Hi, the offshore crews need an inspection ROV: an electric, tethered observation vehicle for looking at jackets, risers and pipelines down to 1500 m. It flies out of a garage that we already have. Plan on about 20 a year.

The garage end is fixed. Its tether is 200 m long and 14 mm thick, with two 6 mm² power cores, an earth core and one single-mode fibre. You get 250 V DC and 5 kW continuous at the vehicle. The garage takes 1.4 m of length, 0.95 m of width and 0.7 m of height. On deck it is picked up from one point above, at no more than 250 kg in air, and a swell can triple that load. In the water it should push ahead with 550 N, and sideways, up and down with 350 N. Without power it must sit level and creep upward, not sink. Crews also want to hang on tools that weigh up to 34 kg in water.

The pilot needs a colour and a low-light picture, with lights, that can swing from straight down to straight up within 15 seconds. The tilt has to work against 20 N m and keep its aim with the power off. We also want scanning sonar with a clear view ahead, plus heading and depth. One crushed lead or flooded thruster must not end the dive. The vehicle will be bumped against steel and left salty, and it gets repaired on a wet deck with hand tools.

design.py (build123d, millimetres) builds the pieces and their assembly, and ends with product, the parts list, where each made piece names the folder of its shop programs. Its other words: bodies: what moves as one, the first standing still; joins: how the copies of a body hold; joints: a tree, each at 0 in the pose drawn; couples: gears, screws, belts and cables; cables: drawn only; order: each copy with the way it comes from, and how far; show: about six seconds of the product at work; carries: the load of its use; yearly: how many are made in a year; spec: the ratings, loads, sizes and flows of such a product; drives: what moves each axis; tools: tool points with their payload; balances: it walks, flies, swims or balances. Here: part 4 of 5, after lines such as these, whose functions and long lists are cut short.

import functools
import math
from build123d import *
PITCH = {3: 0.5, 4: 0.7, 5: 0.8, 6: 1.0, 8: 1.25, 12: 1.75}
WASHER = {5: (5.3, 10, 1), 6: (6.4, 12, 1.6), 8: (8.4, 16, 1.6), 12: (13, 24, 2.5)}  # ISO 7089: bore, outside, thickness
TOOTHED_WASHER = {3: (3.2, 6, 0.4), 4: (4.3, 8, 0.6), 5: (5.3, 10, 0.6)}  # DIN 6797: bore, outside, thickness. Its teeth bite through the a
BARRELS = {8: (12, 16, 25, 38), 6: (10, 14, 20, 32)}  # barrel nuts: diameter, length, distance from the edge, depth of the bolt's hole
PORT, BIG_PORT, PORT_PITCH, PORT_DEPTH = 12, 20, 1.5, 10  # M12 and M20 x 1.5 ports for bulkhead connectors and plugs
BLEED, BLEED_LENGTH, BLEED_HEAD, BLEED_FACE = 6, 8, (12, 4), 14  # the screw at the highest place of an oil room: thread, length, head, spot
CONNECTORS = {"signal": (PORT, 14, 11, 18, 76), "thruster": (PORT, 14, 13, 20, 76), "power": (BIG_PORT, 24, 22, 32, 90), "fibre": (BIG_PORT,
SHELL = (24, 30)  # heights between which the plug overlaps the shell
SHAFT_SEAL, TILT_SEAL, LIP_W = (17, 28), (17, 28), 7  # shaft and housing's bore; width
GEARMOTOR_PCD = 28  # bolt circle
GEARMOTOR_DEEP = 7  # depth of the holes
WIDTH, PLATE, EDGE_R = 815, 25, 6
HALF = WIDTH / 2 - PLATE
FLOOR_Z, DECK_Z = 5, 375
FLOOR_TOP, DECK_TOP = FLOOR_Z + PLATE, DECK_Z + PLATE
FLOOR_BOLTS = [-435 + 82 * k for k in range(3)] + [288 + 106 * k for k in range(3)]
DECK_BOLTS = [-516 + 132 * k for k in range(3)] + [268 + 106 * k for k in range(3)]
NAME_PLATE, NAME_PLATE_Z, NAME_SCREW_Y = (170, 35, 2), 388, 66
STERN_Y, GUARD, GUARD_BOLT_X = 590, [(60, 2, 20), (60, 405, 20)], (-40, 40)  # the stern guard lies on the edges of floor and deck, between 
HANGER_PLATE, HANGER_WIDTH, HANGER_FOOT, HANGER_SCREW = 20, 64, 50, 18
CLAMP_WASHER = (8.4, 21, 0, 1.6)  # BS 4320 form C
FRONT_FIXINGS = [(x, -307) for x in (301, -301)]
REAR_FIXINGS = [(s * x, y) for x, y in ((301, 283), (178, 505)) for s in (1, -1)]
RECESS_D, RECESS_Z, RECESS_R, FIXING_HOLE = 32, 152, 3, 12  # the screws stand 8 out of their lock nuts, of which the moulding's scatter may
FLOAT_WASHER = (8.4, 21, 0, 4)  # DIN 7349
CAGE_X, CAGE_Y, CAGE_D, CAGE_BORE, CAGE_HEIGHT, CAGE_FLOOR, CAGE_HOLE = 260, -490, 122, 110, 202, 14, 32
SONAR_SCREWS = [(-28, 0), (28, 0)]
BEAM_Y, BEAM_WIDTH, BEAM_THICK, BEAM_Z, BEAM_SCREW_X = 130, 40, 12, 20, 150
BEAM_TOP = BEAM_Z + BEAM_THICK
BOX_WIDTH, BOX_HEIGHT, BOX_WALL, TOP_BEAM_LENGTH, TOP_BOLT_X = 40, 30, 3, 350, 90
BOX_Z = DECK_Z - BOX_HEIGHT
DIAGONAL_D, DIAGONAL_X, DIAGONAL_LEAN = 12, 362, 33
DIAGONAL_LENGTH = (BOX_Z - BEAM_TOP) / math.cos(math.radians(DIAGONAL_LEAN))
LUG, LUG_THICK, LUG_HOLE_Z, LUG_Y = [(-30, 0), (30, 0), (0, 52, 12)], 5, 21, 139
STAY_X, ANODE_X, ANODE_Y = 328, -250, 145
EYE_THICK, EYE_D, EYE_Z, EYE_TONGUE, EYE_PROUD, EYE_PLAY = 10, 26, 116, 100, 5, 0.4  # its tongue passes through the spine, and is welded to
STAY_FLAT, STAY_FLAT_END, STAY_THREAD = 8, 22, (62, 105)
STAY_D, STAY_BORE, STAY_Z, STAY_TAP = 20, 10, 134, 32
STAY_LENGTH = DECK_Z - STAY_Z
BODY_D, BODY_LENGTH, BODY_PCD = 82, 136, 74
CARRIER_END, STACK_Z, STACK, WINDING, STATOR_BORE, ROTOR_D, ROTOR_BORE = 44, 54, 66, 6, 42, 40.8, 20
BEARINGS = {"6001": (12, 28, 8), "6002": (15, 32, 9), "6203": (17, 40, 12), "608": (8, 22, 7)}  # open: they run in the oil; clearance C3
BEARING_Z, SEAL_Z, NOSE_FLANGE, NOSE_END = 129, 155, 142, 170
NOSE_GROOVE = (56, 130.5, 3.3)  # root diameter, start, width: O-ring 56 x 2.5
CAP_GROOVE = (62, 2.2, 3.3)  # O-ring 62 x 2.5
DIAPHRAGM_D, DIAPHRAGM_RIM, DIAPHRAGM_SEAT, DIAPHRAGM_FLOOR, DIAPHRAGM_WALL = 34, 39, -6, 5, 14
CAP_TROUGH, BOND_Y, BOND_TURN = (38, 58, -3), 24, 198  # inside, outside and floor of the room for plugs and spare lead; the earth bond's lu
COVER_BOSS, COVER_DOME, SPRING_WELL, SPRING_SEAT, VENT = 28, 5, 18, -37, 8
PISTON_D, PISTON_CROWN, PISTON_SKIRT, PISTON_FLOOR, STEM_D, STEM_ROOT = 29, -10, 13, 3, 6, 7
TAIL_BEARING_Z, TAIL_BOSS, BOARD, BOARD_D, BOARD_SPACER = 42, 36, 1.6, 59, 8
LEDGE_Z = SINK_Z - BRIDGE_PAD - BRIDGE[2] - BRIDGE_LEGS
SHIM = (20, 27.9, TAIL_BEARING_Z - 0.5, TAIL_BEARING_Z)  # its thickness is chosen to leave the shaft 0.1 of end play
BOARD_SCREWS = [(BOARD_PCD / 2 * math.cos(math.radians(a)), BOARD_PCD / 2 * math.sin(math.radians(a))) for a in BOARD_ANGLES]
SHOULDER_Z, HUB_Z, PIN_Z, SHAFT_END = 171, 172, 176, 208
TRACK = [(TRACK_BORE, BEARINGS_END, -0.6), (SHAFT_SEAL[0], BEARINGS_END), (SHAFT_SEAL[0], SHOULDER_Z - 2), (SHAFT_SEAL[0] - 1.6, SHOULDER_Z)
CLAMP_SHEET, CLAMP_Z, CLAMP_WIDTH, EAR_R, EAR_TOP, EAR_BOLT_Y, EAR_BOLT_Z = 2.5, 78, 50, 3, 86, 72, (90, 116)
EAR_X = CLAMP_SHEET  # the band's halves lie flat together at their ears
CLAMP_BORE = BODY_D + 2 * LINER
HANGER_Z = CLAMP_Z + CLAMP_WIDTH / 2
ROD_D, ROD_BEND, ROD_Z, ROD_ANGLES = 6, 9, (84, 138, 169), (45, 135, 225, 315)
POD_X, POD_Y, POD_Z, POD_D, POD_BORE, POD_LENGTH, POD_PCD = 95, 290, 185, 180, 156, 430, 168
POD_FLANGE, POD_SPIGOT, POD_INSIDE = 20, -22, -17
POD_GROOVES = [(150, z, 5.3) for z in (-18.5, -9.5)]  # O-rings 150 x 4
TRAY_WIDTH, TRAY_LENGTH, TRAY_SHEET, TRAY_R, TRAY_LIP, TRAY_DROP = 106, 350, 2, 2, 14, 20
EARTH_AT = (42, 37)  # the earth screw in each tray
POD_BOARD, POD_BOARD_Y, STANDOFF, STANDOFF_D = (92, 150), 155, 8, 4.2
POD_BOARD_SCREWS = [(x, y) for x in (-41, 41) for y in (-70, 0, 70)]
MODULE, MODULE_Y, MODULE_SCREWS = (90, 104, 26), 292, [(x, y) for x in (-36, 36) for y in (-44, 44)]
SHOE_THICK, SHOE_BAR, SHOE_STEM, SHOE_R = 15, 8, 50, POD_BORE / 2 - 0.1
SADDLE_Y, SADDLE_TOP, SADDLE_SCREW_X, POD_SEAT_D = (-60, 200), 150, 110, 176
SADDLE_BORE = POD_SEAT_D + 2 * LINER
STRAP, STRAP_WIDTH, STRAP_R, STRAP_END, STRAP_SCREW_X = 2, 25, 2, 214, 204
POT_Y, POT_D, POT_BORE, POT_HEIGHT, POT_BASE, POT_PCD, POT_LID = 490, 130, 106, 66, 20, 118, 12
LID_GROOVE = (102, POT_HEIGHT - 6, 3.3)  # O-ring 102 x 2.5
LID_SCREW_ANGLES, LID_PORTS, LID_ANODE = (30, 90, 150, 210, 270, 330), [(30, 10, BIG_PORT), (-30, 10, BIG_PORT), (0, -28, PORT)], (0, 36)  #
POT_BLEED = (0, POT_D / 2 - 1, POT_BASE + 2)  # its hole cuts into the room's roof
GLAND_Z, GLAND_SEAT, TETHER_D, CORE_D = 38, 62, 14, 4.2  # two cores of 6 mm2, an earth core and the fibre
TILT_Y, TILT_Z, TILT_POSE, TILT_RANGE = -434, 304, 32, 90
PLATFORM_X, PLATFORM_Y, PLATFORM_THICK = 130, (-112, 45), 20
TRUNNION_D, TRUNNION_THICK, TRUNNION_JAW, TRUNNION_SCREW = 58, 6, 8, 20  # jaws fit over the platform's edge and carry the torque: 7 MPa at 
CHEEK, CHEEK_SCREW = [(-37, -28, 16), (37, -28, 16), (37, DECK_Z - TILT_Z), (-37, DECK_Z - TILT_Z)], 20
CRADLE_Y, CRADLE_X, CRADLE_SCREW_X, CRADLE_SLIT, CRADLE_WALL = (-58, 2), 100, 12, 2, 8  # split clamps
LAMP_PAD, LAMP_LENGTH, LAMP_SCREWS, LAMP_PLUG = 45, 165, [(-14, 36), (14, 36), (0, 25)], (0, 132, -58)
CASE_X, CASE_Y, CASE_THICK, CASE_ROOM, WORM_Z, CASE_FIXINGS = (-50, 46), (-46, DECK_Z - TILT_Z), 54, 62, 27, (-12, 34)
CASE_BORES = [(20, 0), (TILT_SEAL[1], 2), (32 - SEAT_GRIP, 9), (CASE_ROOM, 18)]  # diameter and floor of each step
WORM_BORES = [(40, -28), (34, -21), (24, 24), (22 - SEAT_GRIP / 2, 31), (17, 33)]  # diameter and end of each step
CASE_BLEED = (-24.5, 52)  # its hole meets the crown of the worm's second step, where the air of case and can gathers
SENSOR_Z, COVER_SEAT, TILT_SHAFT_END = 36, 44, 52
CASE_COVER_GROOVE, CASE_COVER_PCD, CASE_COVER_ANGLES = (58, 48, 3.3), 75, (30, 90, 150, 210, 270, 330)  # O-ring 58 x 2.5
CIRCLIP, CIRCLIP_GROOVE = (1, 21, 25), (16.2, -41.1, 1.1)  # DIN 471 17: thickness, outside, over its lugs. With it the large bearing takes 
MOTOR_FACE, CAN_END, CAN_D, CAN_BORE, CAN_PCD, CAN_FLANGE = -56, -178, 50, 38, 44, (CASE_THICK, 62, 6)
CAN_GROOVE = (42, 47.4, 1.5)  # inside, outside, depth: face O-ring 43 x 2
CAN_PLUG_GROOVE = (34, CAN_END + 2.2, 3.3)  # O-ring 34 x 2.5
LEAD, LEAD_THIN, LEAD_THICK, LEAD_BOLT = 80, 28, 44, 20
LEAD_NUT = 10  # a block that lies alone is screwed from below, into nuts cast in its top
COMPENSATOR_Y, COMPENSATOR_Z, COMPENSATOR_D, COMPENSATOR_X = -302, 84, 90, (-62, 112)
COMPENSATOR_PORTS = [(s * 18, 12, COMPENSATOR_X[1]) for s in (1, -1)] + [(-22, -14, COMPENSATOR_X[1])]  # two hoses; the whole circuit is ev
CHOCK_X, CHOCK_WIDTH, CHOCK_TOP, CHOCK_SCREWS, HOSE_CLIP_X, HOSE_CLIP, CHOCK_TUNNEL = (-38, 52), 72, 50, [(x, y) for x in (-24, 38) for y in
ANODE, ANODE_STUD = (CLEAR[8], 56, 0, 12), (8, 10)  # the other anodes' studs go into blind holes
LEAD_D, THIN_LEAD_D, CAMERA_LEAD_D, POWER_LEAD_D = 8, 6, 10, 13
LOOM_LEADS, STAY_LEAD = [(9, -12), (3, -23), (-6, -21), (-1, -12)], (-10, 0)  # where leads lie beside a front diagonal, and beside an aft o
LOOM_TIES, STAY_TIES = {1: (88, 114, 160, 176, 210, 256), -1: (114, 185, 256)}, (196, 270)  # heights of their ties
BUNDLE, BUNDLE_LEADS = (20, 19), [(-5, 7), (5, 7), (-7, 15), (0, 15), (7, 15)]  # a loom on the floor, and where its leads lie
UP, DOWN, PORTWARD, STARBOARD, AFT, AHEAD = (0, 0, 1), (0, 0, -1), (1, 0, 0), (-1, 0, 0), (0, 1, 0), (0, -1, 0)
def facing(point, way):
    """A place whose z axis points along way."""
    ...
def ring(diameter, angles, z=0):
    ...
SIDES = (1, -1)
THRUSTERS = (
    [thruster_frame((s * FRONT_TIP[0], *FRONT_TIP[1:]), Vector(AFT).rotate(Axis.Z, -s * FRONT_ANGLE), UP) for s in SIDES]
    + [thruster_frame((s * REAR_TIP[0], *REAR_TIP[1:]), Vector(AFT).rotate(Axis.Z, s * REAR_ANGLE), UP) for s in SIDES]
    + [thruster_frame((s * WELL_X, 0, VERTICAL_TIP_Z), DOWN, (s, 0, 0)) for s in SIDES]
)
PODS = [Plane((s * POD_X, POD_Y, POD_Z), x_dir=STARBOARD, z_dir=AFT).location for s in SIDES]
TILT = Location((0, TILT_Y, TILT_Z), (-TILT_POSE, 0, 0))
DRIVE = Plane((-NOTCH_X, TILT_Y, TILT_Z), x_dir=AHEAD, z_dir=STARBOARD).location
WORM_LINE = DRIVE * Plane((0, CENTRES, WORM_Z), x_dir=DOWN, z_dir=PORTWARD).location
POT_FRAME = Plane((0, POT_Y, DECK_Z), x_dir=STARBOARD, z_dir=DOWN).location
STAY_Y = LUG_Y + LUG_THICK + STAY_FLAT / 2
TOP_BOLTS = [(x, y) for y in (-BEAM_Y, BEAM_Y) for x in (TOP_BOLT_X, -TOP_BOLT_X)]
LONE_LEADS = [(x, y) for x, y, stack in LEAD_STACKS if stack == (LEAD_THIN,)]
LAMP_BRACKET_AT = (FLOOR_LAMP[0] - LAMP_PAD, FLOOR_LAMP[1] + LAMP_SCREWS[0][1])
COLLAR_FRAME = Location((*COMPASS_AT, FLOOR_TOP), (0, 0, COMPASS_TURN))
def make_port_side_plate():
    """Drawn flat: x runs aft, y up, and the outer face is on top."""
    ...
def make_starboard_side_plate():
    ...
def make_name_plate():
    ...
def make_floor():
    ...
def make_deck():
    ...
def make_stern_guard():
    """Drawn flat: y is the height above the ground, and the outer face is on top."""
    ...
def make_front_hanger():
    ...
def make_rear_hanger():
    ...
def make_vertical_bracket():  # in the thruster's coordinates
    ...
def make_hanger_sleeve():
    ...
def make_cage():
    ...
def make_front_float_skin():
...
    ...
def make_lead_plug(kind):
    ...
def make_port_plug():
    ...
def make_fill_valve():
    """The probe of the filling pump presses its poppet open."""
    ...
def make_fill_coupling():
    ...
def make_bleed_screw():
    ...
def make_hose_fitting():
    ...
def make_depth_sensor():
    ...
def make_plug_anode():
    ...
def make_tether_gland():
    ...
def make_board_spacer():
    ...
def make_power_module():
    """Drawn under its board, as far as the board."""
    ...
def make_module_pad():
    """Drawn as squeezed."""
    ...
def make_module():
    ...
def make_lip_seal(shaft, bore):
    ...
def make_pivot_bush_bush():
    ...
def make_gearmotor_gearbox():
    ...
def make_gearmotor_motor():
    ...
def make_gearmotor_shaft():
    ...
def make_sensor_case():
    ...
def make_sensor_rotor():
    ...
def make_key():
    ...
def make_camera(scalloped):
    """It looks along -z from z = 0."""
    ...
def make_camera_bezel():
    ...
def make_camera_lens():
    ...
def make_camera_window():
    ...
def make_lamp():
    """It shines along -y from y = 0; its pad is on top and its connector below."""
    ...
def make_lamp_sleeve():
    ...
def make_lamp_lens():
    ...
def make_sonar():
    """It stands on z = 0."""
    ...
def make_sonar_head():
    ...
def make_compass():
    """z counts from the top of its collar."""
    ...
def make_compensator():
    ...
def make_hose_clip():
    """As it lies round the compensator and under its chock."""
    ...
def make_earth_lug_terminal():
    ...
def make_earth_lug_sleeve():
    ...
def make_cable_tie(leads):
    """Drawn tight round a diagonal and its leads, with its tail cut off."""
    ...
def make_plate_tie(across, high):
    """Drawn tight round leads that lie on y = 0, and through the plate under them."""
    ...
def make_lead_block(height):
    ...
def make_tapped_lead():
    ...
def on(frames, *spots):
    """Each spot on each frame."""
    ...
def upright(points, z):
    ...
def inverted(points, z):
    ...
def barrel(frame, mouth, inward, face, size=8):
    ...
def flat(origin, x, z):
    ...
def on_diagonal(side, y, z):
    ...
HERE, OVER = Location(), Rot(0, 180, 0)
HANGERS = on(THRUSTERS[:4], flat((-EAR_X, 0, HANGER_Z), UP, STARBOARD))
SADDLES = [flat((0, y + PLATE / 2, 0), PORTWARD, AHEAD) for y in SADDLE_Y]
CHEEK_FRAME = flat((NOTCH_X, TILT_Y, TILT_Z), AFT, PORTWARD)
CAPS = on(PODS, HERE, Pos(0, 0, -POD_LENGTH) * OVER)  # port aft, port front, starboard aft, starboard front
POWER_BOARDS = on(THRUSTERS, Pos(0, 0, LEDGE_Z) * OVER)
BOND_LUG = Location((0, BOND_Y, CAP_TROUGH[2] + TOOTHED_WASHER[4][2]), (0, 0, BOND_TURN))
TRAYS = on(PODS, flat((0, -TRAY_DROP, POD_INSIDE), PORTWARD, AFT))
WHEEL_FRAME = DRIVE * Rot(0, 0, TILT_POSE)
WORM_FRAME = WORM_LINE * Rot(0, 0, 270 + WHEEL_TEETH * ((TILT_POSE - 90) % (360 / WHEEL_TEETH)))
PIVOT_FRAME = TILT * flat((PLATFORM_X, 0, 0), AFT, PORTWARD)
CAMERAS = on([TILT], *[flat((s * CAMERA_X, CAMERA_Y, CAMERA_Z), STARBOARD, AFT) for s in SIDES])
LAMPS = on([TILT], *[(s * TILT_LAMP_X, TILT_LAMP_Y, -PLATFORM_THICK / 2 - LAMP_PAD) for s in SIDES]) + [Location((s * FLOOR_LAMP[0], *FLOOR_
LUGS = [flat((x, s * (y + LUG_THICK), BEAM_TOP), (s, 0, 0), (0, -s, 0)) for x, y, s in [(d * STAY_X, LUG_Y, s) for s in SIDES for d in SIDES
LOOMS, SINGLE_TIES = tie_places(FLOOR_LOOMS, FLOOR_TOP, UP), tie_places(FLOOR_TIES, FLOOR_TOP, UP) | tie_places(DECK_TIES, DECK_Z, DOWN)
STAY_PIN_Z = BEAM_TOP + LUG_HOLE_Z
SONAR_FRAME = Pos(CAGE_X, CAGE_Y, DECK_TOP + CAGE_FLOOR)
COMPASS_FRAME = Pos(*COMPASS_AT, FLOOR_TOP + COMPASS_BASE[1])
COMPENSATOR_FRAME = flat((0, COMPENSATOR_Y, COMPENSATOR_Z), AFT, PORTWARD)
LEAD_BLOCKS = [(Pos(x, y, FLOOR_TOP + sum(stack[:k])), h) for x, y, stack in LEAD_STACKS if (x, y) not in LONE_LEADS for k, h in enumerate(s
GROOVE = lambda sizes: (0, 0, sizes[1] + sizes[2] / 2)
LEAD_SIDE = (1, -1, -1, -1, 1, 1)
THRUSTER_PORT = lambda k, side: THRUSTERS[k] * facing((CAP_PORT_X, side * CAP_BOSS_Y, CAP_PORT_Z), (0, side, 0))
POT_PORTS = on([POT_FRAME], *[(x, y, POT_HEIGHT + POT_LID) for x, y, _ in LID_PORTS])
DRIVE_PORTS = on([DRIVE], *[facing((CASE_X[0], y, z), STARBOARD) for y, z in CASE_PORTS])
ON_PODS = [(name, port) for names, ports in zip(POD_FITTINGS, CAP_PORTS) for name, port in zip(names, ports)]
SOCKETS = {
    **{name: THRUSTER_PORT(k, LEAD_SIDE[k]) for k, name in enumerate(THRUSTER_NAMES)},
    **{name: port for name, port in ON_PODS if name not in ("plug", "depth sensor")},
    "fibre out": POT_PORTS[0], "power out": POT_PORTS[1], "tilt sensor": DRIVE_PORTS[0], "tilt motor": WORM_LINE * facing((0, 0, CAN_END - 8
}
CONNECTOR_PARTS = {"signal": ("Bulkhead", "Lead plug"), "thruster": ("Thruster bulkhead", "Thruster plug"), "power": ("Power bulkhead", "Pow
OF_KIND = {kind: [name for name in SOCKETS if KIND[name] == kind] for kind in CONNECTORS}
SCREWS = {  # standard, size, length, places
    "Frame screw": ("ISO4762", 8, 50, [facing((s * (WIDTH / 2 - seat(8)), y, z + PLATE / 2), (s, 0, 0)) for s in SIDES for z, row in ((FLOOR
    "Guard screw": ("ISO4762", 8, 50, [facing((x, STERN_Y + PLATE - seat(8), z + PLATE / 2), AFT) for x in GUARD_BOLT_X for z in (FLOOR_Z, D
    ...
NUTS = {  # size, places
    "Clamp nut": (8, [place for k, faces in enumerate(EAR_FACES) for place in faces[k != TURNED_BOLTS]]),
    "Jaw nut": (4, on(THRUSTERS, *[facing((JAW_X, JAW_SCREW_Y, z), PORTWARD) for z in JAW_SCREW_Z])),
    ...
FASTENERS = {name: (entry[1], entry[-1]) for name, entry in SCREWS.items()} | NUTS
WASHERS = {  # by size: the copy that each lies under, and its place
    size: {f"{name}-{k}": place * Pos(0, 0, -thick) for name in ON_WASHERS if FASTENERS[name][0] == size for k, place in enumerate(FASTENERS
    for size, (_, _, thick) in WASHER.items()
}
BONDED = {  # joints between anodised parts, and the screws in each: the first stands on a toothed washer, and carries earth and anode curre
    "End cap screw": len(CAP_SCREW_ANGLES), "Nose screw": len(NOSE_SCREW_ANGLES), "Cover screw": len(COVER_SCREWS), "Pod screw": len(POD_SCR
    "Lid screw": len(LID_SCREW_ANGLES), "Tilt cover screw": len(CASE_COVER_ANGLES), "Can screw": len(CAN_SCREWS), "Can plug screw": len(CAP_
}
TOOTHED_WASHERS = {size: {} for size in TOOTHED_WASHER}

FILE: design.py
for name, each in BONDED.items():
    size, places = FASTENERS[name]
    for k in range(0, len(places), each):
        TOOTHED_WASHERS[size][f"{name}-{k + 1}"] = places[k]
        places[k] = places[k] * Pos(0, 0, TOOTHED_WASHER[size][2])
UNDER = {f"M{size} {kind}": places for kind, table in (("washer", WASHERS), ("toothed washer", TOOTHED_WASHERS)) for size, places in table.items()}
O_RINGS = {  # bore, cord, places
    "Nose O-ring": (56, 2.5, on(THRUSTERS, GROOVE(NOSE_GROOVE))),
    "End cap O-ring": (62, 2.5, on(THRUSTERS, GROOVE(CAP_GROOVE))),
    "Pod O-ring": (150, 4, on(CAPS, *map(GROOVE, POD_GROOVES))),
    "Lid O-ring": (102, 2.5, on([POT_FRAME], GROOVE(LID_GROOVE))),
    "Tilt cover O-ring": (58, 2.5, on([DRIVE], GROOVE(CASE_COVER_GROOVE))),
    "Can O-ring": (43, 2, on([WORM_LINE], (0, 0, CASE_X[0] - CAN_GROOVE[2] / 2))),
    "Can plug O-ring": (34, 2.5, on([WORM_LINE], GROOVE(CAN_PLUG_GROOVE))),
}
BALL_BEARINGS = {  # number, places
    "Nose bearing": ("6002", on(THRUSTERS, (0, 0, BEARING_Z), (0, 0, BEARING_Z + BEARINGS["6002"][2]))),
    "Tail bearing": ("6001", on(THRUSTERS, (0, 0, TAIL_BEARING_Z))),
    "Wheel bearing": ("6002", on([DRIVE], (0, 0, CASE_BORES[2][1]))),
    "Cover bearing": ("6001", on([DRIVE], (0, 0, COVER_SEAT))),
    "Worm bearing": ("6203", on([WORM_LINE], (0, 0, WORM_BORES[0][1] - BEARINGS["6203"][2]))),
    "Worm tip bearing": ("608", on([WORM_LINE], (0, 0, WORM_BORES[2][1]))),
}
AT = {
    **{name: entry[-1] for table in (SCREWS, NUTS, O_RINGS) for name, entry in table.items()},
    **{f"{name} {part}": places for name, (_, places) in BALL_BEARINGS.items() for part in ("inner", "outer")},
    **{name: list(places.values()) for name, places in UNDER.items()},
    "Floor": [Pos(0, 0, FLOOR_Z)],
    "Port side plate": [flat((HALF, 0, 0), AFT, PORTWARD)],
    "Starboard side plate": [flat((-HALF, 0, 0), AFT, PORTWARD)],
    "Deck": [Pos(0, 0, DECK_Z)],
    "Stern guard": [flat((0, STERN_Y, 0), STARBOARD, AFT)],
    "Name plate": [flat((s * WIDTH / 2, 0, NAME_PLATE_Z), (0, s, 0), (s, 0, 0)) for s in SIDES],
    "Floor barrel": [barrel(HERE, (s * HALF, y, FLOOR_Z + PLATE / 2), (-s, 0, 0), DOWN) for s in SIDES for y in FLOOR_BOLTS] + [barrel(HERE, (x, STERN_Y, FLOOR_Z + PLATE / 2), AHEAD, UP) for x in GUARD_BOLT_X],
    "Deck barrel": [barrel(HERE, (s * HALF, y, DECK_Z + PLATE / 2), (-s, 0, 0), UP) for s in SIDES for y in DECK_BOLTS] + [barrel(HERE, (x, STERN_Y, DECK_Z + PLATE / 2), AHEAD, UP) for x in GUARD_BOLT_X],
    "Hanger barrel": [barrel(h, (s * HANGER_SCREW, DECK_Z - h.position.Z, HANGER_PLATE / 2), AHEAD, UP) for h in HANGERS for s in SIDES],
    "Cheek barrel": [barrel(CHEEK_FRAME, (s * CHEEK_SCREW, DECK_Z - TILT_Z, PLATE / 2), AHEAD, DOWN) for s in SIDES],
    "Saddle barrel": [barrel(f, (s * SADDLE_SCREW_X, FLOOR_TOP, PLATE / 2), AFT, UP) for f in SADDLES for s in SIDES],
    "Platform barrel": [barrel(TILT, (s * PLATFORM_X, d * TRUNNION_SCREW, 0), (-s, 0, 0), UP, 6) for s in SIDES for d in SIDES],
    "Front hanger": HANGERS[:2], "Rear hanger": HANGERS[2:], "Vertical bracket": THRUSTERS[4:],
    "Hanger sleeve": on(THRUSTERS, *[facing((-EAR_X, EAR_BOLT_Y, z), STARBOARD) for z in EAR_BOLT_Z]),
    **dict.fromkeys(("Front float skin", "Front float core", "Rear float skin", "Rear float core"), [Pos(0, 0, DECK_TOP)]),
    "Float washer": upright(FRONT_FIXINGS + REAR_FIXINGS, DECK_TOP + RECESS_Z),
    "Deck washer": inverted(FRONT_FIXINGS + REAR_FIXINGS, DECK_Z),
    "Cage": [Pos(s * CAGE_X, CAGE_Y, DECK_TOP) for s in SIDES],
    "Sonar": [SONAR_FRAME], "Sonar head": [SONAR_FRAME],
    "Bottom beam": [Pos(0, y, BEAM_Z + BEAM_THICK / 2) for y in (-BEAM_Y, BEAM_Y)],
    "Top beam": [Pos(0, y, BOX_Z + BOX_HEIGHT / 2) for y in (-BEAM_Y, BEAM_Y)],
    "Beam sleeve": upright(TOP_BOLTS, BOX_Z),
    "Spine": [Location((0, 0, BOX_Z + BOX_HEIGHT / 2), (0, 0, 90))],
    "Lift eye": [flat((-EYE_THICK / 2, 0, DECK_Z), AFT, PORTWARD)],
    "Diagonal": [Location((s * (DIAGONAL_X - DIAGONAL_LENGTH / 2 * math.sin(math.radians(DIAGONAL_LEAN))), y, (BEAM_TOP + BOX_Z) / 2), (0, 0, 90 - 90 * s)) * Rot(0, -DIAGONAL_LEAN, 0) for y in (-BEAM_Y, BEAM_Y) for s in SIDES],
    "Lug": LUGS,
    "Disc anode": [facing((ANODE_X, -ANODE_Y - LUG_THICK, STAY_PIN_Z), AHEAD)],
    "Stay foot": upright([(s * STAY_X, STAY_Y) for s in SIDES], STAY_PIN_Z),
    "Stay tube": upright([(s * STAY_X, STAY_Y) for s in SIDES], STAY_Z),
    **dict.fromkeys(("Thruster housing", "Thruster nose", "End cap", "Diaphragm cover", "Diaphragm piston", "Diaphragm sleeve", "Diaphragm", "Bearing carrier", "Bearing shim", "Thruster shaft", "Seal track", "Stator", "Rotor", "Spinner", "Duct", "Duct band", "Clamp liner", "Module pad"), THRUSTERS),
    "Clamp band": on(THRUSTERS, HERE, Pos(0, 0, 2 * HANGER_Z) * OVER),
    "Right propeller": THRUSTERS[0::2], "Left propeller": THRUSTERS[1::2],
    "Winding": on(THRUSTERS, Pos(0, 0, STACK_Z) * Rot(180, 0, 0), (0, 0, STACK_Z + STACK)),
    "Diaphragm spring": on(THRUSTERS, (0, 0, SPRING_SEAT)),
    "Thruster power board": POWER_BOARDS, "Power module": POWER_BOARDS,
    "Thruster control board": on(THRUSTERS, Pos(0, 0, LEDGE_Z - BOARD - BOARD_SPACER) * OVER),
    "Board spacer": on(THRUSTERS, *inverted(BOARD_SCREWS, LEDGE_Z - BOARD)),
    "Lip seal": on(THRUSTERS, *[Pos(0, 0, SEAL_Z + LIP_W) * way for way in (OVER, HERE)]),  # one lip toward the oil, one toward the sea
    "Drive pin": on(THRUSTERS, facing((-12, 0, PIN_Z), PORTWARD)),
    "Guard rod": on(THRUSTERS, *[Rot(0, 0, a) for a in ROD_ANGLES]),
    "Clamp washer": on(THRUSTERS, *[facing((-EAR_X - HANGER_PLATE, EAR_BOLT_Y, z), STARBOARD) for z in EAR_BOLT_Z]),
    "Fill valve": [THRUSTER_PORT(k, -side) for k, side in enumerate(LEAD_SIDE)],
    **{part: [SOCKETS[name] for name in OF_KIND[kind]] for kind, parts in CONNECTOR_PARTS.items() for part in parts},
    "Port plug": [port for name, port in ON_PODS if name == "plug"],
    "Plug anode": on(CAPS[1::2], (0, 0, POD_FLANGE)) + on([POT_FRAME], (*LID_ANODE, POT_HEIGHT + POT_LID)),
    "Depth sensor": [dict(ON_PODS)["depth sensor"]],
    "Hose fitting": [POT_PORTS[2], DRIVE_PORTS[1]],
    "Bleed screw": [POT_FRAME * facing(POT_BLEED, AFT), DRIVE * facing((*CASE_BLEED, 0), DOWN)],
    "Fill coupling": on([COMPENSATOR_FRAME], COMPENSATOR_PORTS[2]),
    "Pod liner": on(PODS, *[(0, 0, y - POD_Y - STRAP_WIDTH / 2) for y in SADDLE_Y]),
    "Pod tube": PODS, "Pod cap": CAPS[0::2], "Pod front cap": CAPS[1::2], "Tray": TRAYS,
    "Heat shoe": on(TRAYS, *[flat((0, MODULE_Y + y + SHOE_THICK / 2, TRAY_DROP), PORTWARD, AHEAD) for x, y in MODULE_SCREWS if x > 0]),
    "Standoff": on(TRAYS, *[(x, POD_BOARD_Y + y, -TRAY_SHEET) for x, y in POD_BOARD_SCREWS]),
    **dict.fromkeys(("Earth lug terminal", "Earth lug sleeve"), on(TRAYS, Location((*EARTH_AT, 0), (0, 0, 180))) + on(THRUSTERS, BOND_LUG)),
    "Bond washer": on(THRUSTERS, (0, BOND_Y, CAP_TROUGH[2])),
    "Fuse board": on(TRAYS[:1], (0, POD_BOARD_Y, STANDOFF - TRAY_SHEET)),
    "Control board": on(TRAYS[1:], (0, POD_BOARD_Y, STANDOFF - TRAY_SHEET)),
    "Converter": on(TRAYS[:1], (0, MODULE_Y, 0)), "Multiplexer": on(TRAYS[1:], (0, MODULE_Y, 0)),
    "Pod saddle": SADDLES, "Pod strap": on(SADDLES, (0, 0, (PLATE - STRAP_WIDTH) / 2)),
    "Termination pot": [POT_FRAME], "Termination lid": [POT_FRAME],
    "Tether gland": on([POT_FRAME], facing((0, -GLAND_SEAT, GLAND_Z), AHEAD)),
    "Tilt platform": [TILT],
    "Bumper": on([TILT], (0, 0, -PLATFORM_THICK / 2)),
    **dict.fromkeys(("Camera cradle", "Camera clamp"), on([TILT], *[flat((0, y + HANGER_PLATE / 2, 0), PORTWARD, AHEAD) for y in CRADLE_Y])),
    **{f"{kind} camera{part}": [place] for kind, place in zip(("Colour", "Mono"), CAMERAS) for part in ("", " bezel", " lens", " window")},
    "Lamp": LAMPS, "Lamp lens": on(LAMPS, Rot(-90, 0, 0)), "Lamp sleeve": on(LAMPS, facing(LAMP_PLUG, AFT)),
    "Lamp bracket": [Location((s * LAMP_BRACKET_AT[0], LAMP_BRACKET_AT[1], FLOOR_TOP), (0, 0, 90 - 90 * s)) for s in SIDES],
    "Tilt cheek": [CHEEK_FRAME], "Pivot bush": [CHEEK_FRAME * OVER], "Tilt pivot": [PIVOT_FRAME],
    "Tilt case": [DRIVE], "Tilt cover": [DRIVE], "Tilt sensor": [DRIVE], "Tilt seal": on([DRIVE], (0, 0, CASE_BORES[1][1])),
    **dict.fromkeys(("Tilt shaft", "Worm wheel", "Wheel key", "Tilt sensor rotor"), [WHEEL_FRAME]),
    "Worm": [WORM_FRAME], "Worm circlip": on([WORM_FRAME], (0, 0, CIRCLIP_GROOVE[1] + CIRCLIP_GROOVE[2])), "Motor can": [WORM_LINE], "Can plug": [WORM_LINE],
    **dict.fromkeys(("Gearmotor gearbox", "Gearmotor motor"), on([WORM_LINE], (0, 0, MOTOR_FACE))), "Gearmotor shaft": on([WORM_FRAME], (0, 0, MOTOR_FACE)),
    "Thin lead": [place for place, h in LEAD_BLOCKS if h == LEAD_THIN],
    "Thick lead": [place for place, h in LEAD_BLOCKS if h == LEAD_THICK],
    "Tapped lead": upright(LONE_LEADS, FLOOR_TOP),
    "Compass base": [COLLAR_FRAME], "Compass": [COMPASS_FRAME],
    "Compensator chock": [Pos(0, COMPENSATOR_Y, 0)], "Compensator": [COMPENSATOR_FRAME],
    "Compensator nipple": on([COMPENSATOR_FRAME], *COMPENSATOR_PORTS[:2]),
    "Cable tie": [on_diagonal(s, -BEAM_Y, z) for s in SIDES for z in LOOM_TIES[s]],
    "Diagonal tie": [on_diagonal(s, BEAM_Y, z) for s in SIDES for z in STAY_TIES],
    "Loom tie": sum(LOOMS.values(), []), "Lead tie": sum(SINGLE_TIES.values(), []),
    "Hose clip": on([COMPENSATOR_FRAME], (0, 0, HOSE_CLIP_X)),
}


def copies(name, piece):
    return [piece.moved(place) for place in AT[name]]


def screws(name):
    return copies(name, make_screw(*SCREWS[name][:3]))


def nuts(name):
    return copies(name, make_nut(NUTS[name][0]))


def o_rings(name):
    return copies(name, make_o_ring(*O_RINGS[name][:2]))


def bearing_rings(name, part):
    return copies(f"{name} {part}", make_bearing(BALL_BEARINGS[name][0], part == "outer"))


if __name__ == "__main__":
    assembly = Compound(children=[
        *copies("M5 washer", make_washer(5)),  # M5 washer
        *copies("M6 washer", make_washer(6)),  # M6 washer
        *copies("M8 washer", make_washer(8)),  # M8 washer
        *copies("M12 washer", make_washer(12)),  # M12 washer
        *copies("M3 toothed washer", make_washer(3, TOOTHED_WASHER)),  # M3 toothed washer
        *copies("M4 toothed washer", make_washer(4, TOOTHED_WASHER)),  # M4 toothed washer
        *copies("M5 toothed washer", make_washer(5, TOOTHED_WASHER)),  # M5 toothed washer
        *copies("Floor", make_floor()),  # Floor
        *copies("Port side plate", make_port_side_plate()),  # Port side plate
        *copies("Starboard side plate", make_starboard_side_plate()),  # Starboard side plate
        *copies("Deck", make_deck()),  # Deck
        *copies("Stern guard", make_stern_guard()),  # Stern guard
        *copies("Name plate", make_name_plate()),  # Name plate
        *copies("Floor barrel", make_barrel_nut()),  # Floor barrel
        *copies("Deck barrel", make_barrel_nut()),  # Deck barrel
        *copies("Hanger barrel", make_barrel_nut()),  # Hanger barrel
        *copies("Cheek barrel", make_barrel_nut()),  # Cheek barrel
        *copies("Saddle barrel", make_barrel_nut()),  # Saddle barrel
        *copies("Platform barrel", make_barrel_nut(6)),  # Platform barrel
        *copies("Front hanger", make_front_hanger()),  # Front hanger
        *copies("Rear hanger", make_rear_hanger()),  # Rear hanger
        *copies("Vertical bracket", make_vertical_bracket()),  # Vertical bracket
        *copies("Hanger sleeve", make_hanger_sleeve()),  # Hanger sleeve
        *copies("Front float skin", make_front_float_skin()),  # Front float skin
        *copies("Front float core", make_front_float_core()),  # Front float core
        *copies("Rear float skin", make_rear_float_skin()),  # Rear float skin
        *copies("Rear float core", make_rear_float_core()),  # Rear float core
        *copies("Float washer", make_ring(*FLOAT_WASHER)),  # Float washer
        *copies("Deck washer", make_washer(8)),  # Deck washer
        *copies("Cage", make_cage()),  # Cage
        *copies("Sonar", make_sonar()),  # Sonar
        *copies("Sonar head", make_sonar_head()),  # Sonar head
        *copies("Bottom beam", make_bottom_beam()),  # Bottom beam
        *copies("Top beam", make_top_beam()),  # Top beam
        *copies("Beam sleeve", make_beam_sleeve()),  # Beam sleeve
        *copies("Spine", make_spine()),  # Spine
        *copies("Lift eye", make_lift_eye()),  # Lift eye
        *copies("Diagonal", make_diagonal()),  # Diagonal
        *copies("Lug", make_lug()),  # Lug
        *copies("Disc anode", make_ring(*ANODE)),  # Disc anode
        *copies("Stay foot", make_stay_foot()),  # Stay foot
        *copies("Stay tube", make_stay_tube()),  # Stay tube
        *copies("Thruster housing", make_thruster_housing()),  # Thruster housing
        *copies("Thruster nose", make_thruster_nose()),  # Thruster nose
        *copies("End cap", make_end_cap()),  # End cap
        *copies("Diaphragm cover", make_diaphragm_cover()),  # Diaphragm cover
        *copies("Diaphragm piston", make_diaphragm_piston()),  # Diaphragm piston
        *copies("Diaphragm sleeve", make_diaphragm_sleeve()),  # Diaphragm sleeve
        *copies("Diaphragm", make_diaphragm()),  # Diaphragm
        *copies("Bearing carrier", make_bearing_carrier()),  # Bearing carrier
        *copies("Bearing shim", make_ring(*SHIM)),  # Bearing shim
        *copies("Thruster shaft", make_thruster_shaft()),  # Thruster shaft
        *copies("Seal track", turned(TRACK)),  # Seal track
        *copies("Stator", make_stator()),  # Stator
        *copies("Rotor", make_rotor()),  # Rotor
        *copies("Spinner", make_spinner()),  # Spinner
        *copies("Duct", make_duct()),  # Duct

        *copies("Duct band", make_duct_band()),  # Duct band
        *copies("Clamp band", make_clamp_band()),  # Clamp band
        *copies("Clamp liner", make_ring(BODY_D, CLAMP_BORE, CLAMP_Z, CLAMP_Z + CLAMP_WIDTH)),  # Clamp liner
        *copies("Right propeller", make_right_propeller()),  # Right propeller
        *copies("Left propeller", make_left_propeller()),  # Left propeller
        *copies("Winding", make_winding()),  # Winding
        *copies("Diaphragm spring", make_diaphragm_spring()),  # Diaphragm spring
        *copies("Thruster power board", make_thruster_power_board()),  # Thruster power board
        *copies("Thruster control board", make_thruster_control_board()),  # Thruster control board
        *copies("Board spacer", make_board_spacer()),  # Board spacer
        *copies("Power module", make_power_module()),  # Power module
        *copies("Module pad", make_module_pad()),  # Module pad
        *copies("Lip seal", make_lip_seal(*SHAFT_SEAL)),  # Lip seal
        *copies("Drive pin", turned([(0, 0), (4, 0, -0.4), (4, 24, -0.4), (0, 24)])),  # Drive pin
        *copies("Guard rod", make_guard_rod()),  # Guard rod
        *copies("Clamp washer", make_ring(*CLAMP_WASHER)),  # Clamp washer
        *copies("Fill valve", make_fill_valve()),  # Fill valve
        *copies("Bulkhead", make_bulkhead("signal")),  # Bulkhead
        *copies("Lead plug", make_lead_plug("signal")),  # Lead plug
        *copies("Thruster bulkhead", make_bulkhead("thruster")),  # Thruster bulkhead
        *copies("Thruster plug", make_lead_plug("thruster")),  # Thruster plug
        *copies("Power bulkhead", make_bulkhead("power")),  # Power bulkhead
        *copies("Power plug", make_lead_plug("power")),  # Power plug
        *copies("Fibre bulkhead", make_bulkhead("fibre")),  # Fibre bulkhead
        *copies("Fibre plug", make_lead_plug("fibre")),  # Fibre plug
        *copies("Port plug", make_port_plug()),  # Port plug
        *copies("Plug anode", make_plug_anode()),  # Plug anode
        *copies("Depth sensor", make_depth_sensor()),  # Depth sensor
        *copies("Hose fitting", make_hose_fitting()),  # Hose fitting
        *copies("Bleed screw", make_bleed_screw()),  # Bleed screw
        *copies("Fill coupling", make_fill_coupling()),  # Fill coupling
        *copies("Pod tube", make_pod_tube()),  # Pod tube
        *copies("Pod liner", make_ring(POD_SEAT_D, SADDLE_BORE, 0, STRAP_WIDTH)),  # Pod liner
        *copies("Pod cap", make_pod_cap()),  # Pod cap
        *copies("Pod front cap", make_pod_front_cap()),  # Pod front cap
        *copies("Tray", make_tray()),  # Tray
        *copies("Heat shoe", make_heat_shoe()),  # Heat shoe
        *copies("Standoff", make_ring(3, STANDOFF_D, 0, STANDOFF)),  # Standoff
        *copies("Earth lug terminal", make_earth_lug_terminal()),  # Earth lug terminal
        *copies("Earth lug sleeve", make_earth_lug_sleeve()),  # Earth lug sleeve
        *copies("Fuse board", make_fuse_board()),  # Fuse board
        *copies("Control board", make_control_board()),  # Control board
        *copies("Converter", make_module()),  # Converter
        *copies("Multiplexer", make_module()),  # Multiplexer
        *copies("Pod saddle", make_pod_saddle()),  # Pod saddle
        *copies("Pod strap", make_pod_strap()),  # Pod strap
        *copies("Termination pot", make_termination_pot()),  # Termination pot
        *copies("Termination lid", make_termination_lid()),  # Termination lid
        *copies("Tether gland", make_tether_gland()),  # Tether gland
        *copies("Tilt platform", make_tilt_platform()),  # Tilt platform
        *copies("Bumper", make_bumper()),  # Bumper
        *copies("Camera cradle", make_camera_cradle()),  # Camera cradle
        *copies("Camera clamp", make_camera_clamp()),  # Camera clamp
        *copies("Colour camera", make_camera(True)),  # Colour camera
        *copies("Colour camera bezel", make_camera_bezel()),  # Colour camera bezel
        *copies("Colour camera lens", make_camera_lens()),  # Colour camera lens
        *copies("Colour camera window", make_camera_window()),  # Colour camera window
        *copies("Mono camera", make_camera(False)),  # Mono camera
        *copies("Mono camera bezel", make_camera_bezel()),  # Mono camera bezel
        *copies("Mono camera lens", make_camera_lens()),  # Mono camera lens
        *copies("Mono camera window", make_camera_window()),  # Mono camera window
        *copies("Lamp", make_lamp()),  # Lamp
        *copies("Lamp lens", make_lamp_lens()),  # Lamp lens
        *copies("Lamp sleeve", make_lamp_sleeve()),  # Lamp sleeve
        *copies("Lamp bracket", make_lamp_bracket()),  # Lamp bracket
        *copies("Tilt cheek", make_tilt_cheek()),  # Tilt cheek
        *copies("Pivot bush", make_pivot_bush_bush()),  # Pivot bush
        *copies("Tilt pivot", make_tilt_pivot()),  # Tilt pivot
        *copies("Tilt case", make_tilt_case()),  # Tilt case
        *copies("Tilt cover", make_tilt_cover()),  # Tilt cover
        *copies("Tilt sensor", make_sensor_case()),  # Tilt sensor
        *copies("Tilt seal", make_lip_seal(*TILT_SEAL)),  # Tilt seal
        *copies("Tilt shaft", make_tilt_shaft()),  # Tilt shaft
        *copies("Worm wheel", make_worm_wheel()),  # Worm wheel
        *copies("Wheel key", make_key()),  # Wheel key
        *copies("Tilt sensor rotor", make_sensor_rotor()),  # Tilt sensor rotor
        *copies("Worm", make_worm()),  # Worm
        *copies("Worm circlip", make_circlip()),  # Worm circlip
        *copies("Motor can", make_motor_can()),  # Motor can
        *copies("Can plug", make_can_plug()),  # Can plug
        *copies("Gearmotor gearbox", make_gearmotor_gearbox()),  # Gearmotor gearbox
        *copies("Gearmotor motor", make_gearmotor_motor()),  # Gearmotor motor
        *copies("Gearmotor shaft", make_gearmotor_shaft()),  # Gearmotor shaft
        *copies("Thin lead", make_lead_block(LEAD_THIN)),  # Thin lead
        *copies("Thick lead", make_lead_block(LEAD_THICK)),  # Thick lead
        *copies("Tapped lead", make_tapped_lead()),  # Tapped lead
        *copies("Compass base", make_compass_base()),  # Compass base
        *copies("Compass", make_compass()),  # Compass
        *copies("Compensator chock", make_compensator_chock()),  # Compensator chock
        *copies("Compensator", make_compensator()),  # Compensator
        *copies("Compensator nipple", make_hose_fitting()),  # Compensator nipple
        *copies("Cable tie", make_cable_tie(LOOM_LEADS[:3])),  # Cable tie
        *copies("Diagonal tie", make_cable_tie([STAY_LEAD])),  # Diagonal tie
        *copies("Loom tie", make_plate_tie(*BUNDLE)),  # Loom tie
        *copies("Lead tie", make_plate_tie(LEAD_D, LEAD_D)),  # Lead tie
        *copies("Hose clip", make_hose_clip()),  # Hose clip
        *screws("Frame screw"),  # Frame screw
        *screws("Guard screw"),  # Guard screw
        *screws("Beam end screw"),  # Beam end screw
        *screws("Bracket screw"),  # Bracket screw
        *screws("Name plate screw"),  # Name plate screw
        *screws("Beam screw"),  # Beam screw
        *screws("Top beam screw"),  # Top beam screw
        *screws("Hanger screw"),  # Hanger screw
        *screws("Tilt case screw"),  # Tilt case screw
        *screws("Stay screw"),  # Stay screw
        *screws("Lug screw"),  # Lug screw
        *screws("Float screw"),  # Float screw
        *screws("Cage screw"),  # Cage screw
        *screws("Sonar screw"),  # Sonar screw
        *screws("Pot screw"),  # Pot screw
        *screws("Lid screw"),  # Lid screw
        *screws("Saddle screw"),  # Saddle screw
        *screws("Strap screw"),  # Strap screw
        *screws("Pod screw"),  # Pod screw
        *screws("Tray screw"),  # Tray screw
        *screws("Pod board screw"),  # Pod board screw
        *screws("Module screw"),  # Module screw
        *screws("Earth screw"),  # Earth screw
        *screws("Short lead screw"),  # Short lead screw
        *screws("Stern lead screw"),  # Stern lead screw
        *screws("Middle lead screw"),  # Middle lead screw
        *screws("Long lead screw"),  # Long lead screw
        *screws("Compass screw"),  # Compass screw
        *screws("Collar screw"),  # Collar screw
        *screws("Chock screw"),  # Chock screw
        *screws("Lamp foot screw"),  # Lamp foot screw
        *screws("Floor lamp screw"),  # Floor lamp screw
        *screws("Tilt lamp screw"),  # Tilt lamp screw
        *screws("Cradle screw"),  # Cradle screw
        *screws("Camera clamp screw"),  # Camera clamp screw
        *screws("Bumper screw"),  # Bumper screw
        *screws("Trunnion screw"),  # Trunnion screw
        *screws("Tilt cover screw"),  # Tilt cover screw
        *screws("Sensor screw"),  # Sensor screw
        *screws("Can screw"),  # Can screw
        *screws("Can plug screw"),  # Can plug screw
        *screws("Gearmotor screw"),  # Gearmotor screw
        *screws("Worm set screw"),  # Worm set screw
        *screws("Nose screw"),  # Nose screw
        *screws("End cap screw"),  # End cap screw
        *screws("Cover screw"),  # Cover screw
        *screws("Thruster board screw"),  # Thruster board screw
        *screws("Bridge screw"),  # Bridge screw
        *screws("Bond screw"),  # Bond screw
        *copies("Bond washer", make_washer(4, TOOTHED_WASHER)),  # Bond washer
        *screws("Spinner screw"),  # Spinner screw
        *screws("Duct screw"),  # Duct screw
        *screws("Jaw screw"),  # Jaw screw
        *screws("Clamp bolt"),  # Clamp bolt
        *nuts("Clamp nut"),  # Clamp nut
        *nuts("Jaw nut"),  # Jaw nut
        *nuts("Top beam nut"),  # Top beam nut
        *nuts("Lug nut"),  # Lug nut
        *nuts("Float nut"),  # Float nut
        *nuts("Lead nut"),  # Lead nut
        *nuts("Bracket nut"),  # Bracket nut
        *nuts("Lamp foot nut"),  # Lamp foot nut
        *nuts("Bumper nut"),  # Bumper nut
        *nuts("Earth nut"),  # Earth nut
        *nuts("Stay nut"),  # Stay nut
        *o_rings("Nose O-ring"),  # Nose O-ring
        *o_rings("End cap O-ring"),  # End cap O-ring
        *o_rings("Pod O-ring"),  # Pod O-ring
        *o_rings("Lid O-ring"),  # Lid O-ring
        *o_rings("Tilt cover O-ring"),  # Tilt cover O-ring
        *o_rings("Can O-ring"),  # Can O-ring
        *o_rings("Can plug O-ring"),  # Can plug O-ring
        *bearing_rings("Nose bearing", "inner"),  # Nose bearing inner
        *bearing_rings("Nose bearing", "outer"),  # Nose bearing outer
        *bearing_rings("Tail bearing", "inner"),  # Tail bearing inner
        *bearing_rings("Tail bearing", "outer"),  # Tail bearing outer
        *bearing_rings("Wheel bearing", "inner"),  # Wheel bearing inner
        *bearing_rings("Wheel bearing", "outer"),  # Wheel bearing outer
        *bearing_rings("Cover bearing", "inner"),  # Cover bearing inner
        *bearing_rings("Cover bearing", "outer"),  # Cover bearing outer
        *bearing_rings("Worm bearing", "inner"),  # Worm bearing inner
        *bearing_rings("Worm bearing", "outer"),  # Worm bearing outer
        *bearing_rings("Worm tip bearing", "inner"),  # Worm tip bearing inner
        *bearing_rings("Worm tip bearing", "outer"),  # Worm tip bearing outer
    ])


# What each piece is

STEEL, ALLOY, BLACK = "stainless steel 316", "aluminium 6061-T6", "black anodised"
MADE = {
    ("PP", "#eeeeea plastic"): ["Floor", "Port side plate", "Starboard side plate", "Deck", "Stern guard", "Front hanger", "Rear hanger", "Vertical bracket", "Cage", "Pod saddle", "Tilt platform", "Bumper", "Tilt cheek", "Compass base", "Compensator chock"],
    ("HDPE", "#f6bd0c plastic"): ["Front float skin", "Rear float skin"],
    ("stainless steel 1.4462 (duplex)", "stainless steel"): ["Bottom beam"],
    (STEEL, "stainless steel"): ["Top beam", "Beam sleeve", "Spine", "Lift eye", "Diagonal", "Lug", "Stay foot", "Stay tube", "Thruster shaft", "Duct band", "Clamp band", "Guard rod", "Pod strap", "Lamp bracket", "Tilt pivot", "Tilt shaft", "Worm", "Hanger sleeve"],
    (ALLOY, BLACK): ["Thruster housing", "Thruster nose", "End cap", "Diaphragm cover", "Spinner", "Pod tube", "Pod cap", "Pod front cap", "Termination pot", "Termination lid", "Tilt case", "Tilt cover", "Motor can", "Can plug"],
    (ALLOY, "aluminium"): ["Bearing carrier", "Heat shoe"],
    ("aluminium 5052-H32", BLACK): ["Name plate"],
    ("aluminium 5052-H32", "aluminium"): ["Tray"],
    ("acetal (POM)", "black plastic"): ["Diaphragm piston", "Diaphragm sleeve", "Camera clamp"],
    ("acetal (POM)", "#eeeeea plastic"): ["Camera cradle"],
    ("PA6", "black plastic"): ["Duct"],
    ("PA12", "#303234 plastic"): ["Right propeller", "Left propeller"],
    ("stainless steel 304", "stainless steel"): ["Diaphragm spring"],
    ("FR4", "green"): ["Thruster power board", "Thruster control board", "Fuse board", "Control board"],
}


def bought(name, material, finish, grams=None, threads=()):
    return {"bought": name, "material": material, "finish": finish, **({"grams": grams} if grams else {}), **({"threads": list(threads)} if threads else {})}


def thread(size, start, way, length, male=False, pitch=None):
    return {"male": male, "d": size, "pitch": pitch or PITCH[size], "from": list(start), "to": list(Vector(start) + Vector(way) * length)}


def fitting(name, material, finish, grams, size=PORT, *more):
    return bought(name, material, finish, grams, [thread(size, (0, 0, 0), DOWN, PORT_DEPTH, True, PORT_PITCH), *more])


def locking(kind, male):
    """The thread by which a plug's sleeve locks on its shell."""
    return thread(CONNECTORS[kind][2], (0, 0, SHELL[male]), DOWN if male else UP, SHELL[1] - SHELL[0], male, 1)


MOTOR = "frameless brushless stator 64 x 66, 250 V, 700 W, 4.2 N m at 1500 rpm, with Hall sensors and thermistor"
CONNECTOR_NAMES = {  # name; grams of bulkhead and plug. One pin of an electric connector is joined to its shell, and earths the housing
    "signal": ("wet-mate bulkhead connector M12 x 1.5 with face O-ring, shell 11, key A, 8 pins of 5 A, 300 V, 300 bar, and its moulded plug", 30, 20),
    "thruster": ("wet-mate bulkhead connector M12 x 1.5 with face O-ring, shell 13, key B, 3 pins of 10 A and 4 signal pins, 600 V, 300 bar, and its moulded plug", 35, 25),
    "power": ("wet-mate bulkhead connector M20 x 1.5 with face O-ring, shell 22, keyed, 3 pins of 50 A, 600 V, 300 bar, and its moulded plug", 110, 75),
    "fibre": ("dry-mate optical bulkhead connector M20 x 1.5 with face O-ring, shell 17, keyed, one single-mode ferrule, 300 bar open face, and its plug", 85, 45),
}
LAMP = "subsea LED lamp 24 V 60 W, dimmable, 300 bar, with plug"
SONAR = "scanning sonar 675 kHz, 24 V 10 W, 300 bar, with plug"
GEARMOTOR = "planetary gear motor 36 mm, 24 V, 110 rpm, 1.5 N m"
POTENTIOMETER = "hollow-shaft potentiometer 14 mm with key tab, 10 k, 340 degrees"
COMPENSATOR = "spring-loaded oil compensator 0.4 litre, 0.5 bar, with three ports M12 x 1.5"
BEARING_GRAMS = {"6001": (7, 15), "6002": (10, 20), "6203": (21, 44), "608": (4, 8)}  # inner ring; outer ring with the balls
EARTH_LUG = "crimp ring terminal M4, blue, 1.5-2.5 mm2"
SYNTACTIC = "syntactic casting resin, two-part epoxy with hollow micro- and macrospheres, 0.38 g/cm3, 1500 m"
PIECES = {
    **{name: {"folder": name.lower().replace(" ", "_"), "material": material, "finish": finish} for (material, finish), names in MADE.items() for name in names},
    **{name: bought(f"{standard} M{size}x{length}", STEEL, "stainless steel") for name, (standard, size, length, _) in SCREWS.items()},
    **{name: bought(f"{'ISO4032' if size == 12 else 'ISO10511'} M{size}", STEEL, "stainless steel") for name, (size, _) in NUTS.items()},
    **{name: bought(f"ORING {bore}x{cord}", "rubber NBR", "black rubber") for name, (bore, cord, _) in O_RINGS.items()},
    **{
        f"{name} {part}": bought("deep groove ball bearing {} C3, open, {} x {} x {}".format(number, *BEARINGS[number]), "bearing steel 100Cr6", "steel", grams)
        for name, (number, _) in BALL_BEARINGS.items() for part, grams in zip(("inner", "outer"), BEARING_GRAMS[number])
    },
    **{
        f"{name} barrel": bought(f"cross dowel barrel nut M{size}, {BARRELS[size][0]} x {BARRELS[size][1]}, slotted, A4 stainless", STEEL, "stainless steel", grams, [thread(size, (-BARRELS[size][0] / 2, 0, 0), PORTWARD, BARRELS[size][0])])
        for size, grams, names in ((8, 10, ("Floor", "Deck", "Hanger", "Cheek", "Saddle")), (6, 6, ("Platform",))) for name in names
    },
    "Deck washer": bought("ISO7089 M8", STEEL, "stainless steel"),
    "Clamp washer": bought("washer BS4320 form C for M8, 8.4 x 21 x 1.6, A4 stainless", STEEL, "stainless steel", 3.7),
    **{f"M{size} washer": bought(f"ISO7089 M{size}", STEEL, "stainless steel") for size in WASHER},
    "Bearing shim": bought("bearing shim for a 28 bore, 20 x 27.9 x 0.5, steel", "steel", "steel", 1.2),
    "Bond washer": bought("toothed lock washer DIN 6797 for M4, A4 stainless", STEEL, "stainless steel", 0.2),
    **{f"M{size} toothed washer": bought(f"toothed lock washer DIN 6797 for M{size}, A4 stainless", STEEL, "stainless steel", grams) for size, grams in zip(TOOTHED_WASHER, (0.06, 0.2, 0.3))},
    "Float washer": bought("heavy washer DIN7349 M8, A4 stainless", STEEL, "stainless steel", 9),
    "Front float core": bought(SYNTACTIC, "epoxy resin", "#e6dcc0 plastic", 17900),
    "Rear float core": bought(SYNTACTIC, "epoxy resin", "#e6dcc0 plastic", 24700),
    "Thin lead": bought("lead trim weight 80 x 80 x 28", "lead", "#7d8086 paint", 1970),
    "Thick lead": bought("lead trim weight 80 x 80 x 44", "lead", "#7d8086 paint", 3100),
    "Tapped lead": bought("lead trim weight 80 x 80 x 28, with two A4 nuts M8 cast in", "lead", "#7d8086 paint", 1985, [thread(8, (0, s * LEAD_BOLT, LEAD_THIN), DOWN, LEAD_NUT) for s in SIDES]),
    "Disc anode": bought("zinc disc anode 56 x 12", "zinc", "zinc", 205),
    "Plug anode": bought("zinc anode 34 x 26 with spanner flats, cast on an A4 stud M8", "zinc", "zinc", 165, [thread(ANODE_STUD[0], (0, 0, 0), DOWN, ANODE_STUD[1], True)]),
    "Stator": bought(MOTOR, "laminated silicon steel", "steel", 900),
    "Winding": bought(MOTOR, "copper, potted", "copper", 55),
    "Rotor": bought("sleeved magnet rotor 40.8 x 70, 10 poles, for frameless brushless motor 64 x 66", "steel with neodymium magnets", "nickel", 520),
    **{name: bought(f"rotary shaft seal {shaft} x {bore} x {LIP_W}, type A, nbr, stainless spring", "rubber NBR", "black rubber", 6) for name, (shaft, bore) in (("Lip seal", SHAFT_SEAL), ("Tilt seal", TILT_SEAL))},
    "Seal track": bought("ceramic shaft sleeve 14 x 17 x 24, 1500 HV, ground to Ra 0.2", "alumina ceramic", "#efe9da plastic", 6.5),
    "Power module": bought("three-phase IGBT power module IKCM15L60GA, 600 V 15 A, insulated case 36 x 21", "epoxy resin", "black plastic", 6.5),
    "Module pad": bought("thermal pad 36 x 21 x 0.25, 3 W/mK, silicone-free, self-adhesive", "rubber", "#8a8f96 rubber", 0.5),
    "Clamp liner": {**bought("PVC corrosion protection tape, 50 wide, two turns of 0.25", "PVC", "black plastic", 9), "flexible": True},
    "Pod liner": {**bought("PVC corrosion protection tape, 25 wide, two turns of 0.25", "PVC", "black plastic", 9), "flexible": True},
    "Diaphragm": bought(f"rolling diaphragm, top hat, bore {DIAPHRAGM_D}, piston {PISTON_D}, {DIAPHRAGM_WALL} high, nbr", "rubber NBR", "black rubber", 3),
    "Drive pin": bought("ISO2338 4x24", STEEL, "stainless steel"),
    "Board spacer": bought("hexagon standoff M3 x 8, male and female, brass", "brass C360", "brass", 2, [thread(3, (0, 0, 0), DOWN, 6, True), thread(3, (0, 0, BOARD_SPACER), DOWN, 6)]),
    "Standoff": {"bought": "STANDOFF M3x8"},
    "Earth lug terminal": bought(EARTH_LUG, "copper, tinned", "tin", 0.74),
    "Earth lug sleeve": bought(EARTH_LUG, "pvc", "blue plastic", 0.09),
    **{CONNECTOR_PARTS[kind][0]: fitting(name, STEEL, "blackened steel", grams, CONNECTORS[kind][0], locking(kind, True)) for kind, (name, grams, _) in CONNECTOR_NAMES.items()},
    **{CONNECTOR_PARTS[kind][1]: bought(name, "moulded polyurethane", "black plastic", grams, [locking(kind, False)]) for kind, (name, _, grams) in CONNECTOR_NAMES.items()},
    "Port plug": fitting("hexagon socket screw plug M12 x 1.5, DIN 908, with O-ring, A4 stainless", STEEL, "stainless steel", 13),
    "Fill valve": fitting("flush oil fill and bleed valve M12 x 1.5 with O-ring, shut by its spring and opened by a probe, A4 stainless", STEEL, "stainless steel", 13),
    "Fill coupling": fitting("self-sealing oil filling coupling M12 x 1.5 with O-ring and screw cap, A4 stainless", STEEL, "stainless steel", 34),
    "Bleed screw": bought("sealing screw M6 x 8 with an O-ring under its head, A4 stainless", STEEL, "stainless steel", 5, [thread(BLEED, (0, 0, 0), DOWN, BLEED_LENGTH, True)]),
    "Hose fitting": fitting("self-sealing hose coupling with union nut for 8 x 6 hose, M12 x 1.5 with O-ring, A4 stainless", STEEL, "stainless steel", 36),
    "Depth sensor": fitting("pressure transducer 0 to 160 bar, 0.1%, ratiometric 0.5 to 4.5 V, M12 x 1.5 with O-ring", STEEL, "stainless steel", 110),
    "Tether gland": fitting("cable gland M20 x 1.5 for 14 mm, oil-tight, A4 stainless", STEEL, "stainless steel", 70, BIG_PORT),
    "Converter": bought("isolated DC-DC converter 250 V to 24 V 400 W, 2:1 input range, with two dimmed lamp outputs and an auxiliary one of 12 V 3 A", "aluminium", "aluminium", 520, [thread(4, (x, y, 0), UP, 8) for x, y in MODULE_SCREWS]),
    "Multiplexer": bought("fibre-optic multiplexer 24 V 6 W, 3 video, 4 RS232, 2 RS485", "aluminium", "#24508c paint", 300, [thread(4, (x, y, 0), UP, 8) for x, y in MODULE_SCREWS]),
    "Gearmotor gearbox": bought(GEARMOTOR, "steel and zinc", "steel", 181.7, [thread(3, p, DOWN, GEARMOTOR_DEEP) for p in ring(GEARMOTOR_PCD, ROD_ANGLES)]),
    "Gearmotor motor": bought(GEARMOTOR, "zinc steel", "grey zinc steel", 215),
    "Gearmotor shaft": bought(GEARMOTOR, "steel C45", "steel", 11),
    "Tilt sensor": bought(POTENTIOMETER, "PBT-GF30", "#2a4a9a plastic", 12),
    "Tilt sensor rotor": bought(POTENTIOMETER, "PBT-GF30", "white plastic", 2),
    "Wheel key": bought("parallel key DIN6885 A 5 x 5 x 16", STEEL, "steel", 3),
    "Worm wheel": bought("throated bronze worm wheel, module 1.5, 36 teeth, for a single-start right-hand worm of 18 pitch diameter, 30 N m, bore 14 H7 with keyway", "phosphor bronze", "bronze", 245),
    "Worm circlip": {**bought("circlip DIN471 17 x 1, stainless", "stainless spring steel 301", "steel", 0.8), "flexible": True},
    "Pivot bush": bought("flanged plain bush 16 x 18 x 17, flange 24, plastic", "filled pa6 with solid lubricant", "dark grey plastic", 1.6),
    **{f"{kind} camera{part}": bought(f"subsea {kind.lower()} camera 24 V 5 W, 300 bar, with plug", material, finish, grams) for kind in ("Colour", "Mono") for part, material, finish, grams in (("", "aluminium", "black paint", 1050), (" bezel", "aluminium", "aluminium", 80), (" lens", "glass", "#101418 plastic", 50), (" window", "glass", "clear", 45))},
    "Lamp": bought(LAMP, "aluminium", "black paint", 950, [thread(5, (x, y, LAMP_PAD), DOWN, 9) for x, y in LAMP_SCREWS] + [thread(12, (0, LAMP_PLUG[1] - 32, LAMP_PLUG[2]), AHEAD, 24, True, 1)]),
    "Lamp lens": bought(LAMP, "glass", "#e9edf0 plastic", 60),
    "Lamp sleeve": bought(LAMP, "brass", "brass", 35, [thread(12, (0, 0, -32), DOWN, 24, pitch=1)]),
    "Sonar": bought(SONAR, "aluminium", "black paint", 1250, [thread(6, (x, y, 0), UP, 14) for x, y in SONAR_SCREWS]),
    "Sonar head": bought(SONAR, "polyurethane", "#16389c plastic", 220),
    "Compass": bought("subsea compass and rate gyro 24 V 2 W, 300 bar, with plug", "aluminium", "black paint", 700),
    "Compensator": bought(COMPENSATOR, "acetal (POM)", "black plastic", 1300, [thread(PORT, port, DOWN, PORT_DEPTH + 3, pitch=PORT_PITCH) for port in COMPENSATOR_PORTS]),
    "Compensator nipple": fitting("self-sealing hose coupling with union nut for 8 x 6 hose, M12 x 1.5 with O-ring, brass", "brass", "brass", 38),
    "Hose clip": {**bought("worm-drive hose clip 100 to 120, A4 stainless", STEEL, "stainless steel", 28), "flexible": True},
    **{f"{name} tie": {**bought(f"white nylon tie strap, 4.8 x {length}", "PA6", "white plastic", 1), "flexible": True} for name, length in (("Cable", 200), ("Diagonal", 120), ("Loom", 200), ("Lead", 120))},
}
PIECES["Collar screw"] |= {"material": "brass C360", "finish": "brass"}  # beside the compass
PIECES["Stay foot"]["threads"] = [thread(12, (0, 0, STAY_THREAD[0]), UP, STAY_THREAD[1] - STAY_THREAD[0], True)]
PIECES["Stay tube"]["threads"] = [thread(12, (0, 0, 0), UP, STAY_TAP), thread(12, (0, 0, STAY_LENGTH), DOWN, STAY_TAP)]


# Bodies and joints

def named(name, numbers=None):
    return [f"{name}-{n}" for n in numbers or range(1, len(AT[name]) + 1)]


def share(name, k, units=len(THRUSTERS)):
    """The copies of a piece that belong to unit k."""
    each = len(AT[name]) // units
    return named(name, range(k * each + 1, (k + 1) * each + 1))


def one(name, k=0):
    return f"{name}-{k + 1}"


def propeller(k):
    return one(("Right propeller", "Left propeller")[k % 2], k // 2)


def mount(k):
    return one(("Front hanger", "Rear hanger", "Vertical bracket")[k // 2], k % 2)


def point(frame, *spot):
    return [round(v, 3) for v in (frame * Pos(*spot)).position]


def heading(frame, way=UP):
    return [round(v, 6) for v in (frame * Pos(*way)).position - frame.position]
